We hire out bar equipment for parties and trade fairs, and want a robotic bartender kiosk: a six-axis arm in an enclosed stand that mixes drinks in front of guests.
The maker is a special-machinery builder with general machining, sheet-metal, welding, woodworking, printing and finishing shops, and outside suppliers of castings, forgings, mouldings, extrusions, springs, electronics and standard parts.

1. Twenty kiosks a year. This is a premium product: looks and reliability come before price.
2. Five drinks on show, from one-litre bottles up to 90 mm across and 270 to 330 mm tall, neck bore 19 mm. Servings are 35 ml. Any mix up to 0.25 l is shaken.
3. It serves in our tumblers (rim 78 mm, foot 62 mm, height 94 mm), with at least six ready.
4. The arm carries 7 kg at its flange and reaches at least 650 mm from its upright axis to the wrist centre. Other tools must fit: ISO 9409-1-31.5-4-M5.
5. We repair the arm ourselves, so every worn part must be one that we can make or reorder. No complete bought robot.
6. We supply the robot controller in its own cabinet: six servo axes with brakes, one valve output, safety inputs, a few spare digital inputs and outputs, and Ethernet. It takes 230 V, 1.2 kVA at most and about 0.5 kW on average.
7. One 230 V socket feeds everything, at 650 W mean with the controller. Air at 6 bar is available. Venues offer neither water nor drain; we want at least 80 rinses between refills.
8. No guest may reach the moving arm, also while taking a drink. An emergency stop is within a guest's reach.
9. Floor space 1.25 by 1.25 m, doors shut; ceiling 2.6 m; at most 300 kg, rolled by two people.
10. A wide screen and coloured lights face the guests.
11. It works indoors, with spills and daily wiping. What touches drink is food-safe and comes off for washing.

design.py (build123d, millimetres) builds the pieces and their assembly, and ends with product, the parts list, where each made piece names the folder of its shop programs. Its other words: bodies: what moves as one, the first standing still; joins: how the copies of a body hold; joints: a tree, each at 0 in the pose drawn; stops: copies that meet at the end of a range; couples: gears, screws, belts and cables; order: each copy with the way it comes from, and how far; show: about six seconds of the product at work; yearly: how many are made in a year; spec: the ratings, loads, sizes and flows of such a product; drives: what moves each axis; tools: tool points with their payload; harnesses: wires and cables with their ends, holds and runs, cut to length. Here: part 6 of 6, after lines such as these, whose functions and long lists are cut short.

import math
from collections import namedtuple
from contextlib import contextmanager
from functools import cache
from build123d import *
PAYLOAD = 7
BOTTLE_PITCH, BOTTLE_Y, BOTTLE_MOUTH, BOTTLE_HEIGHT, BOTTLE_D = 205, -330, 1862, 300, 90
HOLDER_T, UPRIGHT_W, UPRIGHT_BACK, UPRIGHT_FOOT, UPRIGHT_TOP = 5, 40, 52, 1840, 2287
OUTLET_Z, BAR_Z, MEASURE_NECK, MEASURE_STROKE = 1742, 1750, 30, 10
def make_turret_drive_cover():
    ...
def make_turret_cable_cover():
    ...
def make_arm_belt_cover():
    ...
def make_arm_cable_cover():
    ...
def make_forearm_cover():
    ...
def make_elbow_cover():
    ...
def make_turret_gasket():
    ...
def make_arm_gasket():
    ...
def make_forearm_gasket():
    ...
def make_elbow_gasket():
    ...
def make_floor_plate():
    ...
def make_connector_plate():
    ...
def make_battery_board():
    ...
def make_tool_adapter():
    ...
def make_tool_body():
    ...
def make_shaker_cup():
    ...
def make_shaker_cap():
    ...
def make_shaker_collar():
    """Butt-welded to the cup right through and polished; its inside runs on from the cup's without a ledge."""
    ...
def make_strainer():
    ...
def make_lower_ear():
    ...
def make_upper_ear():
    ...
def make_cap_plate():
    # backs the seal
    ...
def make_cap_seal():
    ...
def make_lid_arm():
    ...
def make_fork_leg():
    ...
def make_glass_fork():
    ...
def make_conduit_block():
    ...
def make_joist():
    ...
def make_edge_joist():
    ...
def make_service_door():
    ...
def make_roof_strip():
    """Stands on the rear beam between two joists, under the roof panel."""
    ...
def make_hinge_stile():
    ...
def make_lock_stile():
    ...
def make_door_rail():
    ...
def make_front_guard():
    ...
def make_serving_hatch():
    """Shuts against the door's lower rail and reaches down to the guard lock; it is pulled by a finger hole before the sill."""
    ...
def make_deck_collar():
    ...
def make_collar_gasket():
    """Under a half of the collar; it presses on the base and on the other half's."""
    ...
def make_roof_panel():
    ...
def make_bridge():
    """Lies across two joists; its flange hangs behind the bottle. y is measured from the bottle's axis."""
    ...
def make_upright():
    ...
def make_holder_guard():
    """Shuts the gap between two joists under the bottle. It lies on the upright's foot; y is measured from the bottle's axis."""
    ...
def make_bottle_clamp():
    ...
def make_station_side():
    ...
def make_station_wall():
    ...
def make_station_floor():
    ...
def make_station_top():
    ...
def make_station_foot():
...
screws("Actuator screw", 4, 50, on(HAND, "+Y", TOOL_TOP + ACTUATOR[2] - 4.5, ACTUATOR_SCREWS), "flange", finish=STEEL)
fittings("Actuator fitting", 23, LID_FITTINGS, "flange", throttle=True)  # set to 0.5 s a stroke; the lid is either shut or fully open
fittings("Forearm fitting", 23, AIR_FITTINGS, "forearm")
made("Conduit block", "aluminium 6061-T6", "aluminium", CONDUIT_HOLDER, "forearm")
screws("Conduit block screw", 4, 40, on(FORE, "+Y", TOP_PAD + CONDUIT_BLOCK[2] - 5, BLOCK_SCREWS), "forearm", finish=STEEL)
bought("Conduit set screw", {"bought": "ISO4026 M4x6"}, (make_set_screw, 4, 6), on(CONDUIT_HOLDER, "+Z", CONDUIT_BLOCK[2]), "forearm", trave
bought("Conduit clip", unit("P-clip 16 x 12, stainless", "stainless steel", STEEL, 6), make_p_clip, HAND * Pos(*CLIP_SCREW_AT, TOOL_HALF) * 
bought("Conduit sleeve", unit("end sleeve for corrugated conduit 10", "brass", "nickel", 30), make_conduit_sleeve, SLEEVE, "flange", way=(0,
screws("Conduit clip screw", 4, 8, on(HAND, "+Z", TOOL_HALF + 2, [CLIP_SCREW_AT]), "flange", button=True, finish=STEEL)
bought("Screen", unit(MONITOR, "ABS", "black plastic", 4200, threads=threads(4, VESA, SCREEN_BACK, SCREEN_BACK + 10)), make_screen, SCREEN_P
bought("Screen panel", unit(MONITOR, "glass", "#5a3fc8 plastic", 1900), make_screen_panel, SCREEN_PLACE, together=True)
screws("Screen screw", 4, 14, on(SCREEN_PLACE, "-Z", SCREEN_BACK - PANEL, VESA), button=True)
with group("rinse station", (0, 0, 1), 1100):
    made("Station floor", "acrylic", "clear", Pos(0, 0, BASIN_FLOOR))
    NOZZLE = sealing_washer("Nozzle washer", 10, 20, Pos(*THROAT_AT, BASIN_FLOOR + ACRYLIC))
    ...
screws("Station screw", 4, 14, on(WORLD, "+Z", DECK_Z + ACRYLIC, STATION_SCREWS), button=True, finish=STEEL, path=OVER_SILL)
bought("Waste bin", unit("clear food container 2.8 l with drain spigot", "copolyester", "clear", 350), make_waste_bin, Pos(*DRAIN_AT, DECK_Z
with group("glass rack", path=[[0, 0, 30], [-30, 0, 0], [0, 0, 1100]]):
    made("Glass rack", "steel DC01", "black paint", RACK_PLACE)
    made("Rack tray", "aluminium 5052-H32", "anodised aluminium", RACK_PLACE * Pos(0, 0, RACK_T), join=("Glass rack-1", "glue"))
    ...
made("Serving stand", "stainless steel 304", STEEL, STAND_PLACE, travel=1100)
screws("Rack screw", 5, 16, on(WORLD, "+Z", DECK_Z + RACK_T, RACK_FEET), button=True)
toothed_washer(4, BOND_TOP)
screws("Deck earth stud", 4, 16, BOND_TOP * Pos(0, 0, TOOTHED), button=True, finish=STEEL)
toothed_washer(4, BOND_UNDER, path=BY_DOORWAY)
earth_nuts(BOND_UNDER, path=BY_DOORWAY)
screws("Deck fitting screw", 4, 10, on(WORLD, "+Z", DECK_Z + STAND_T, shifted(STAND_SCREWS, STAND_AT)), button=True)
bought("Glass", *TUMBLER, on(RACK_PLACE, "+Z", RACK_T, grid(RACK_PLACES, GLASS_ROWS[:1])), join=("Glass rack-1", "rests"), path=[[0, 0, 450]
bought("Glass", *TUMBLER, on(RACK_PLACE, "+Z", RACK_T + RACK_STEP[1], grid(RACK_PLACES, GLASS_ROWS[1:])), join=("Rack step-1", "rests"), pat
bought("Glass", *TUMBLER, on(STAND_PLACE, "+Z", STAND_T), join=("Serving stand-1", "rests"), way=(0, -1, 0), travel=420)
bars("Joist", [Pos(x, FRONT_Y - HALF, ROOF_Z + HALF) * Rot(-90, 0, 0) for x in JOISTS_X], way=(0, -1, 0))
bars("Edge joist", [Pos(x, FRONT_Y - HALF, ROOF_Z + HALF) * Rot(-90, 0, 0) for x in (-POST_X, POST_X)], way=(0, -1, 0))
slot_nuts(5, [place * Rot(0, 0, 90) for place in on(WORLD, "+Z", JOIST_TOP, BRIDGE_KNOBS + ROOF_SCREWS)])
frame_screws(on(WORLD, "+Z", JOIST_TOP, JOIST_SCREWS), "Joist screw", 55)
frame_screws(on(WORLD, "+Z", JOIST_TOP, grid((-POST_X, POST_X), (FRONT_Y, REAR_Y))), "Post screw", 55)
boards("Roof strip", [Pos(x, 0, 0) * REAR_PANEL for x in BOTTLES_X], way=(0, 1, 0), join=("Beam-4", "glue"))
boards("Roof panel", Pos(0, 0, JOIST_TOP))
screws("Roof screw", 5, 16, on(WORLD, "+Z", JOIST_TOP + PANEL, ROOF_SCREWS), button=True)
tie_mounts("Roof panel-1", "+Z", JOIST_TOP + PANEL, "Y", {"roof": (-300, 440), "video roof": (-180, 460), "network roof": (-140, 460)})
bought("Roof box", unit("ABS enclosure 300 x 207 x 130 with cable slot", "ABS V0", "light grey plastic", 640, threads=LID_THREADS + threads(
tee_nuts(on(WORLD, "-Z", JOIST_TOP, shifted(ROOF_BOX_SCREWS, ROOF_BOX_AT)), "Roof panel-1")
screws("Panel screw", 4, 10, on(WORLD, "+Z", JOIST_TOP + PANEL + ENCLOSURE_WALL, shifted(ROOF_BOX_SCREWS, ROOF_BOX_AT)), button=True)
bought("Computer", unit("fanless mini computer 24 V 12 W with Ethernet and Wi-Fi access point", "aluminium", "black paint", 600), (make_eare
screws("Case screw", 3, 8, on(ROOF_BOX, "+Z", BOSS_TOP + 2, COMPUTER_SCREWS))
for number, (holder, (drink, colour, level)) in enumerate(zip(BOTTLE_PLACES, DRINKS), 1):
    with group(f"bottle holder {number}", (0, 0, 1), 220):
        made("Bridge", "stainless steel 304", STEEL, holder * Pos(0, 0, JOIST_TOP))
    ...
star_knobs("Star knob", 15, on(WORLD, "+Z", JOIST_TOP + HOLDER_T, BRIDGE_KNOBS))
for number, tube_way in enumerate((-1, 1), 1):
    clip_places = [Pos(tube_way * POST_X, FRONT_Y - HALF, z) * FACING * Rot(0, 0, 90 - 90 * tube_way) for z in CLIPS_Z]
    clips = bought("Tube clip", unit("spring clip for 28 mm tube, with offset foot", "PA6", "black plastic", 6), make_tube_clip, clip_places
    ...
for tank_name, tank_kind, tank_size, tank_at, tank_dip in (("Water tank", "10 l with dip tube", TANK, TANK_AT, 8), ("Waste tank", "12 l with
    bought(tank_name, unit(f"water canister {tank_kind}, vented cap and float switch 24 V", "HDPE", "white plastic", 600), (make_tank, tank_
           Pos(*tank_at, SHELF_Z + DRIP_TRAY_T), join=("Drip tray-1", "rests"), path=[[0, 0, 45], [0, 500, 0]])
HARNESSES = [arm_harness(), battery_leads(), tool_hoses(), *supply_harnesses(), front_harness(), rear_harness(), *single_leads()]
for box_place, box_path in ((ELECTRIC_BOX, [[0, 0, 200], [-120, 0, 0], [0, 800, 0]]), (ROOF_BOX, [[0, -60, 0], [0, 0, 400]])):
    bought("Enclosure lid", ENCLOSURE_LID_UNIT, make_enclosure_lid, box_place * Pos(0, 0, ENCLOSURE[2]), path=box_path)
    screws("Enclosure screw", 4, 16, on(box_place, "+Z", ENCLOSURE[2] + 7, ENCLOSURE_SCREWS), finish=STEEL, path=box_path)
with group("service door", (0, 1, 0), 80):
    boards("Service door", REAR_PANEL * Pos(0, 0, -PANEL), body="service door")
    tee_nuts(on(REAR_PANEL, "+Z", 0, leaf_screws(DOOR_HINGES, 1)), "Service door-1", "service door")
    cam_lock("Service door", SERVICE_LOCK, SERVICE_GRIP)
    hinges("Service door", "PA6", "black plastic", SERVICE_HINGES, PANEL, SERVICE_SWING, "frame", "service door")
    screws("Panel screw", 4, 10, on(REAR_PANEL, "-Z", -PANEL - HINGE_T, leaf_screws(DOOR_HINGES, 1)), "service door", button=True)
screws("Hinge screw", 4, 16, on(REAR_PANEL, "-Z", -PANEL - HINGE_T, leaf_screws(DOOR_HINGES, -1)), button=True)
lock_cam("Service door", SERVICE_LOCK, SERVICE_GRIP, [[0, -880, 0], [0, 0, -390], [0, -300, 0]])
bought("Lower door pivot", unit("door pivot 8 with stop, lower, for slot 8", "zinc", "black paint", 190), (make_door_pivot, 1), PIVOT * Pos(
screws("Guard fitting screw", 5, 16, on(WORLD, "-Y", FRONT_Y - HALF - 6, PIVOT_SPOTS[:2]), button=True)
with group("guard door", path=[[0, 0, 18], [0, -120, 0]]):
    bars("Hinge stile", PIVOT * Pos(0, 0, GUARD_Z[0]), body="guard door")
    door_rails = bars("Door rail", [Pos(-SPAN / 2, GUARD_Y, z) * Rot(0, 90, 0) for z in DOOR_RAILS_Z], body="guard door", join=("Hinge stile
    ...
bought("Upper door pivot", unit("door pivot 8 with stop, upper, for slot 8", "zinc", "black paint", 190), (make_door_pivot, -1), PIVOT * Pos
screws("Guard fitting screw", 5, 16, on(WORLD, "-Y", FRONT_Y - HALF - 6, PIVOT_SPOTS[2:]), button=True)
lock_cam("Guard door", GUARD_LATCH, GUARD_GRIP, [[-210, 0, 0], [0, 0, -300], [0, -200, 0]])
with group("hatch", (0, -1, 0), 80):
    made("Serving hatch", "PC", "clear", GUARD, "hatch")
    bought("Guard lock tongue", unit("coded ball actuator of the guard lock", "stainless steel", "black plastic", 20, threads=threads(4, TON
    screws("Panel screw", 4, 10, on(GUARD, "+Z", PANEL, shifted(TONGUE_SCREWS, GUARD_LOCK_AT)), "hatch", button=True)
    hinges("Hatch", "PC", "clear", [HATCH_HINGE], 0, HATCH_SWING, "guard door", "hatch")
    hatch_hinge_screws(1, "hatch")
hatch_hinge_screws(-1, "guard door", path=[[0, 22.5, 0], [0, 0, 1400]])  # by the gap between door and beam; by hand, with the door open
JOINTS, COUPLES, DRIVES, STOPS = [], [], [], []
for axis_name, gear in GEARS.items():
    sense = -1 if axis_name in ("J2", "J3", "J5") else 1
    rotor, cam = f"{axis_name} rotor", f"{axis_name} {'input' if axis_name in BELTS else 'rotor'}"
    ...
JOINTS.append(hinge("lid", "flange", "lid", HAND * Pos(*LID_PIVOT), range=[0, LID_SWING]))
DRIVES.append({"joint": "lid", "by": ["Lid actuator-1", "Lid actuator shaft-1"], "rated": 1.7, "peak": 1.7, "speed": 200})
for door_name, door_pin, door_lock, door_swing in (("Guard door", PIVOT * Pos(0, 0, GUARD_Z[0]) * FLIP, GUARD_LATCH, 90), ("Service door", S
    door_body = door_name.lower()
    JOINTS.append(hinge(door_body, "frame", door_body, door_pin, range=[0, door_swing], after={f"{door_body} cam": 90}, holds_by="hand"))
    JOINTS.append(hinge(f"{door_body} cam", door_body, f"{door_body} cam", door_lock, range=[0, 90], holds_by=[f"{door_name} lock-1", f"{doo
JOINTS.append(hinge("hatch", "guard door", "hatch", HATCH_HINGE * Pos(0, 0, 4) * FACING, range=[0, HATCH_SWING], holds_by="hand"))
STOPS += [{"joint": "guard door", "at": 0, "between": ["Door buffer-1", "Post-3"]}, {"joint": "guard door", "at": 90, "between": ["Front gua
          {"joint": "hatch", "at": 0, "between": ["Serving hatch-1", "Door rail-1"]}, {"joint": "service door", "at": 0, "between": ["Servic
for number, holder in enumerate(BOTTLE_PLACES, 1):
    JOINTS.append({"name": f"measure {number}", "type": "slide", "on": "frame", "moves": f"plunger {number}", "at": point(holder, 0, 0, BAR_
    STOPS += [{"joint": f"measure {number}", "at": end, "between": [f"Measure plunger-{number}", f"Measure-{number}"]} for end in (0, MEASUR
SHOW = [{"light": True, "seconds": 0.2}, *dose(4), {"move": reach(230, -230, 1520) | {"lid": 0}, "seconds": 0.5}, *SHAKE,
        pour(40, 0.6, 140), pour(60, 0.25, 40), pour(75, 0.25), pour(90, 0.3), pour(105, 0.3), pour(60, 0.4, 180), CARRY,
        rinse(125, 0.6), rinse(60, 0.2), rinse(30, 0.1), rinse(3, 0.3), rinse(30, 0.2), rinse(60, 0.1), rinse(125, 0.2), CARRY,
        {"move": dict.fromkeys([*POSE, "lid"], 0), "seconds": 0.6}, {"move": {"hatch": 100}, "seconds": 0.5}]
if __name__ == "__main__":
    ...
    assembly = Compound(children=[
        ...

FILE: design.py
        PLACES["Connector plate"][0] * make_connector_plate(),  # Connector plate-1
        PLACES["Power socket"][0] * shape_of("Power socket"),  # Power socket-1
        PLACES["Signal socket"][0] * shape_of("Signal socket"),  # Signal socket-1
        *copies("Socket nut", shape_of("Socket nut")),  # Socket nut
        PLACES["Air inlet"][0] * shape_of("Air inlet"),  # Air inlet-1
        PLACES["Air inlet nut"][0] * shape_of("Air inlet nut"),  # Air inlet nut-1
        PLACES["Battery box"][0] * shape_of("Battery box"),  # Battery box-1
        *copies("Battery box screw", shape_of("Battery box screw")),  # Battery box screw
        PLACES["Earth stud"][0] * shape_of("Earth stud"),  # Earth stud-1
        *copies("Toothed washer M4", shape_of("Toothed washer M4")),  # Toothed washer M4
        *copies("Earth nut", shape_of("Earth nut")),  # Earth nut
        *copies("Connector plate screw", shape_of("Connector plate screw")),  # Connector plate screw
        PLACES["Floor plate"][0] * make_floor_plate(),  # Floor plate-1
        *copies("Board spacer", shape_of("Board spacer")),  # Board spacer
        PLACES["Battery board"][0] * make_battery_board(),  # Battery board-1
        *copies("Board screw", shape_of("Board screw")),  # Board screw
        *copies("Floor plate screw", shape_of("Floor plate screw")),  # Floor plate screw
        *copies("Turret gasket", make_turret_gasket()),  # Turret gasket
        PLACES["Turret drive cover"][0] * make_turret_drive_cover(),  # Turret drive cover-1
        *copies("Turret cover screw", shape_of("Turret cover screw")),  # Turret cover screw
        PLACES["Turret cable cover"][0] * make_turret_cable_cover(),  # Turret cable cover-1
        *copies("Arm gasket", make_arm_gasket()),  # Arm gasket
        PLACES["Arm belt cover"][0] * make_arm_belt_cover(),  # Arm belt cover-1
        *copies("Arm cover screw", shape_of("Arm cover screw")),  # Arm cover screw
        PLACES["Arm cable cover"][0] * make_arm_cable_cover(),  # Arm cable cover-1
        *copies("Forearm gasket", make_forearm_gasket()),  # Forearm gasket
        *copies("Forearm cover", make_forearm_cover()),  # Forearm cover
        *copies("Forearm cover screw", shape_of("Forearm cover screw")),  # Forearm cover screw
        PLACES["Elbow gasket"][0] * make_elbow_gasket(),  # Elbow gasket-1
        PLACES["Elbow cover"][0] * make_elbow_cover(),  # Elbow cover-1
        *copies("Elbow cover screw", shape_of("Elbow cover screw")),  # Elbow cover screw
        *copies("Foot bolt", shape_of("Foot bolt")),  # Foot bolt
        *copies("Collar gasket", make_collar_gasket()),  # Collar gasket
        *copies("Deck collar", make_deck_collar()),  # Deck collar
        *copies("Deck fitting screw", shape_of("Deck fitting screw")),  # Deck fitting screw
        PLACES["Flange pin"][0] * shape_of("Flange pin"),  # Flange pin-1
        PLACES["Tool adapter"][0] * make_tool_adapter(),  # Tool adapter-1
        PLACES["Tool body"][0] * make_tool_body(),  # Tool body-1
        *copies("Ear pin", shape_of("Ear pin")),  # Ear pin
        *copies("Tool back screw", shape_of("Tool back screw")),  # Tool back screw
        PLACES["Fork leg"][0] * make_fork_leg(),  # Fork leg-1
        *copies("Leg screw", shape_of("Leg screw")),  # Leg screw
        PLACES["Glass fork"][0] * make_glass_fork(),  # Glass fork-1
        *copies("Tool screw", shape_of("Tool screw")),  # Tool screw
        PLACES["Shaker cup"][0] * make_shaker_cup(),  # Shaker cup-1
        PLACES["Shaker collar"][0] * make_shaker_collar(),  # Shaker collar-1
        PLACES["Strainer"][0] * make_strainer(),  # Strainer-1
        PLACES["Lower ear"][0] * make_lower_ear(),  # Lower ear-1
        PLACES["Upper ear"][0] * make_upper_ear(),  # Upper ear-1
        *copies("Lower ear screw", shape_of("Lower ear screw")),  # Lower ear screw
        PLACES["Lid actuator"][0] * shape_of("Lid actuator"),  # Lid actuator-1
        PLACES["Lid actuator shaft"][0] * shape_of("Lid actuator shaft"),  # Lid actuator shaft-1
        PLACES["Shaker cap"][0] * make_shaker_cap(),  # Shaker cap-1
        PLACES["Lid arm"][0] * make_lid_arm(),  # Lid arm-1
        PLACES["Cap plate"][0] * make_cap_plate(),  # Cap plate-1
        PLACES["Cap seal"][0] * make_cap_seal(),  # Cap seal-1
        PLACES["Lid screw"][0] * shape_of("Lid screw"),  # Lid screw-1
        *copies("Actuator screw", shape_of("Actuator screw")),  # Actuator screw
        *copies("Actuator fitting", shape_of("Actuator fitting")),  # Actuator fitting
        *copies("Forearm fitting", shape_of("Forearm fitting")),  # Forearm fitting
        PLACES["Conduit block"][0] * make_conduit_block(),  # Conduit block-1
        *copies("Conduit block screw", shape_of("Conduit block screw")),  # Conduit block screw
        PLACES["Conduit set screw"][0] * shape_of("Conduit set screw"),  # Conduit set screw-1
        PLACES["Conduit clip"][0] * shape_of("Conduit clip"),  # Conduit clip-1
        PLACES["Conduit sleeve"][0] * shape_of("Conduit sleeve"),  # Conduit sleeve-1
        PLACES["Conduit clip screw"][0] * shape_of("Conduit clip screw"),  # Conduit clip screw-1
        PLACES["Screen"][0] * shape_of("Screen"),  # Screen-1
        PLACES["Screen panel"][0] * shape_of("Screen panel"),  # Screen panel-1
        *copies("Screen screw", shape_of("Screen screw")),  # Screen screw
        PLACES["Station floor"][0] * make_station_floor(),  # Station floor-1
        PLACES["Nozzle washer"][0] * shape_of("Nozzle washer"),  # Nozzle washer-1
        PLACES["Rinse nozzle"][0] * shape_of("Rinse nozzle"),  # Rinse nozzle-1
        PLACES["Nozzle nut"][0] * shape_of("Nozzle nut"),  # Nozzle nut-1
        *copies("Station wall", make_station_wall()),  # Station wall
        PLACES["Station top"][0] * make_station_top(),  # Station top-1
        PLACES["Rinse throat"][0] * make_rinse_throat(),  # Rinse throat-1
        *copies("Station side", make_station_side()),  # Station side
        *copies("Station foot", make_station_foot()),  # Station foot
        *copies("Station screw", shape_of("Station screw")),  # Station screw
        PLACES["Waste bin"][0] * shape_of("Waste bin"),  # Waste bin-1
        PLACES["Glass rack"][0] * make_glass_rack(),  # Glass rack-1
        *copies("Rack tray", make_rack_tray()),  # Rack tray
        PLACES["Rack step"][0] * make_rack_step(),  # Rack step-1
        *copies("Lamp lens", shape_of("Lamp lens")),  # Lamp lens
        PLACES["Lamp board"][0] * make_lamp_board(),  # Lamp board-1
        PLACES["Glass sensor"][0] * shape_of("Glass sensor"),  # Glass sensor-1
        *copies("Sensor screw", shape_of("Sensor screw")),  # Sensor screw
        PLACES["Serving stand"][0] * make_serving_stand(),  # Serving stand-1
        *copies("Rack screw", shape_of("Rack screw")),  # Rack screw
        PLACES["Deck earth stud"][0] * shape_of("Deck earth stud"),  # Deck earth stud-1
        *copies("Glass", shape_of("Glass")),  # Glass
        *copies("Joist", make_joist()),  # Joist
        *copies("Edge joist", make_edge_joist()),  # Edge joist
        *copies("Joist screw", shape_of("Joist screw")),  # Joist screw
        *copies("Post screw", shape_of("Post screw")),  # Post screw
        *copies("Roof strip", make_roof_strip()),  # Roof strip
        PLACES["Roof panel"][0] * make_roof_panel(),  # Roof panel-1
        *copies("Roof screw", shape_of("Roof screw")),  # Roof screw
        PLACES["Roof box"][0] * shape_of("Roof box"),  # Roof box-1
        PLACES["Computer"][0] * shape_of("Computer"),  # Computer-1
        *copies("Bridge", make_bridge()),  # Bridge
        *copies("Upright", make_upright()),  # Upright
        *copies("Upright screw", shape_of("Upright screw")),  # Upright screw
        *copies("Holder guard", make_holder_guard()),  # Holder guard
        *copies("Measure", shape_of("Measure")),  # Measure
        *copies("Measure plunger", shape_of("Measure plunger")),  # Measure plunger
        *copies("Measure nut", shape_of("Measure nut")),  # Measure nut
        *copies("Bottle", shape_of("Bottle")),  # Bottle
        PLACES["Blackcurrant"][0] * shape_of("Blackcurrant"),  # Blackcurrant-1
        *copies("Bottle clamp", make_bottle_clamp()),  # Bottle clamp
        *copies("Bottle pad", shape_of("Bottle pad")),  # Bottle pad
        *copies("Clamp knob", shape_of("Clamp knob")),  # Clamp knob
        PLACES["Grapefruit"][0] * shape_of("Grapefruit"),  # Grapefruit-1
        PLACES["Cranberry"][0] * shape_of("Cranberry"),  # Cranberry-1
        PLACES["Grenadine"][0] * shape_of("Grenadine"),  # Grenadine-1
        PLACES["Gin bottle"][0] * shape_of("Gin bottle"),  # Gin bottle-1
        PLACES["Sloe gin"][0] * shape_of("Sloe gin"),  # Sloe gin-1
        *copies("Star knob", shape_of("Star knob")),  # Star knob
        *copies("Tube clip", shape_of("Tube clip")),  # Tube clip
        *copies("Clip screw", shape_of("Clip screw")),  # Clip screw
        *copies("Light tube", shape_of("Light tube")),  # Light tube
        *copies("Light tube handle", shape_of("Light tube handle")),  # Light tube handle
        PLACES["Water tank"][0] * shape_of("Water tank"),  # Water tank-1
        PLACES["Waste tank"][0] * shape_of("Waste tank"),  # Waste tank-1
        *copies("Enclosure lid", shape_of("Enclosure lid")),  # Enclosure lid
        *copies("Enclosure screw", shape_of("Enclosure screw")),  # Enclosure screw
        PLACES["Service door"][0] * make_service_door(),  # Service door-1
        PLACES["Service door lock"][0] * shape_of("Service door lock"),  # Service door lock-1
        PLACES["Service door lock plug"][0] * shape_of("Service door lock plug"),  # Service door lock plug-1
        *copies("Cam lock nut", shape_of("Cam lock nut")),  # Cam lock nut
        *copies("Service door hinge", shape_of("Service door hinge")),  # Service door hinge
        *copies("Service door hinge leaf", shape_of("Service door hinge leaf")),  # Service door hinge leaf
        *copies("Hinge screw", shape_of("Hinge screw")),  # Hinge screw
        *copies("Lock cam", shape_of("Lock cam")),  # Lock cam
        *copies("Lock cam screw", shape_of("Lock cam screw")),  # Lock cam screw
        PLACES["Lower door pivot"][0] * shape_of("Lower door pivot"),  # Lower door pivot-1
        PLACES["Hinge stile"][0] * make_hinge_stile(),  # Hinge stile-1
        *copies("Door rail", make_door_rail()),  # Door rail
        PLACES["Lock stile"][0] * make_lock_stile(),  # Lock stile-1
        *copies("Pivot bush", shape_of("Pivot bush")),  # Pivot bush
        *copies("Door buffer", shape_of("Door buffer")),  # Door buffer
        PLACES["Front guard"][0] * make_front_guard(),  # Front guard-1
        *copies("Pane screw", shape_of("Pane screw")),  # Pane screw
        PLACES["Guard door lock"][0] * shape_of("Guard door lock"),  # Guard door lock-1
        PLACES["Guard door lock plug"][0] * shape_of("Guard door lock plug"),  # Guard door lock plug-1
        PLACES["Upper door pivot"][0] * shape_of("Upper door pivot"),  # Upper door pivot-1
        PLACES["Serving hatch"][0] * make_serving_hatch(),  # Serving hatch-1
        PLACES["Guard lock tongue"][0] * shape_of("Guard lock tongue"),  # Guard lock tongue-1
        PLACES["Hatch hinge"][0] * shape_of("Hatch hinge"),  # Hatch hinge-1
        PLACES["Hatch hinge leaf"][0] * shape_of("Hatch hinge leaf"),  # Hatch hinge leaf-1
        *copies("Hinge nut", shape_of("Hinge nut")),  # Hinge nut
    ])

product = {
    "name": "Robotic bartender kiosk with six-axis robot arm",
    "yearly": 20,
    "pieces": PIECES,
    "bodies": BODIES,
    "joins": JOINS,
    "joints": JOINTS,
    "stops": STOPS,
    "couples": COUPLES,
    "drives": DRIVES,
    "tools": [{"on": "Tool flange-1", "at": point(FLANGE), "payload_kg": PAYLOAD}],
    "harnesses": HARNESSES,
    "order": STEPS[0],
    "show": SHOW,
    "spec": {"grams": 234000, "volts": 230, "watts": 650,
             "flows": [{"of": "water", "bar": 0.01, "in": [12, BOTTLE_Y, UPRIGHT_FOOT - 15], "out": [0, BOTTLE_Y, OUTLET_Z + 2], "open": {"measure 3": MEASURE_STROKE}, "shut": {"measure 3": 0}, "bore": 3}]},
}
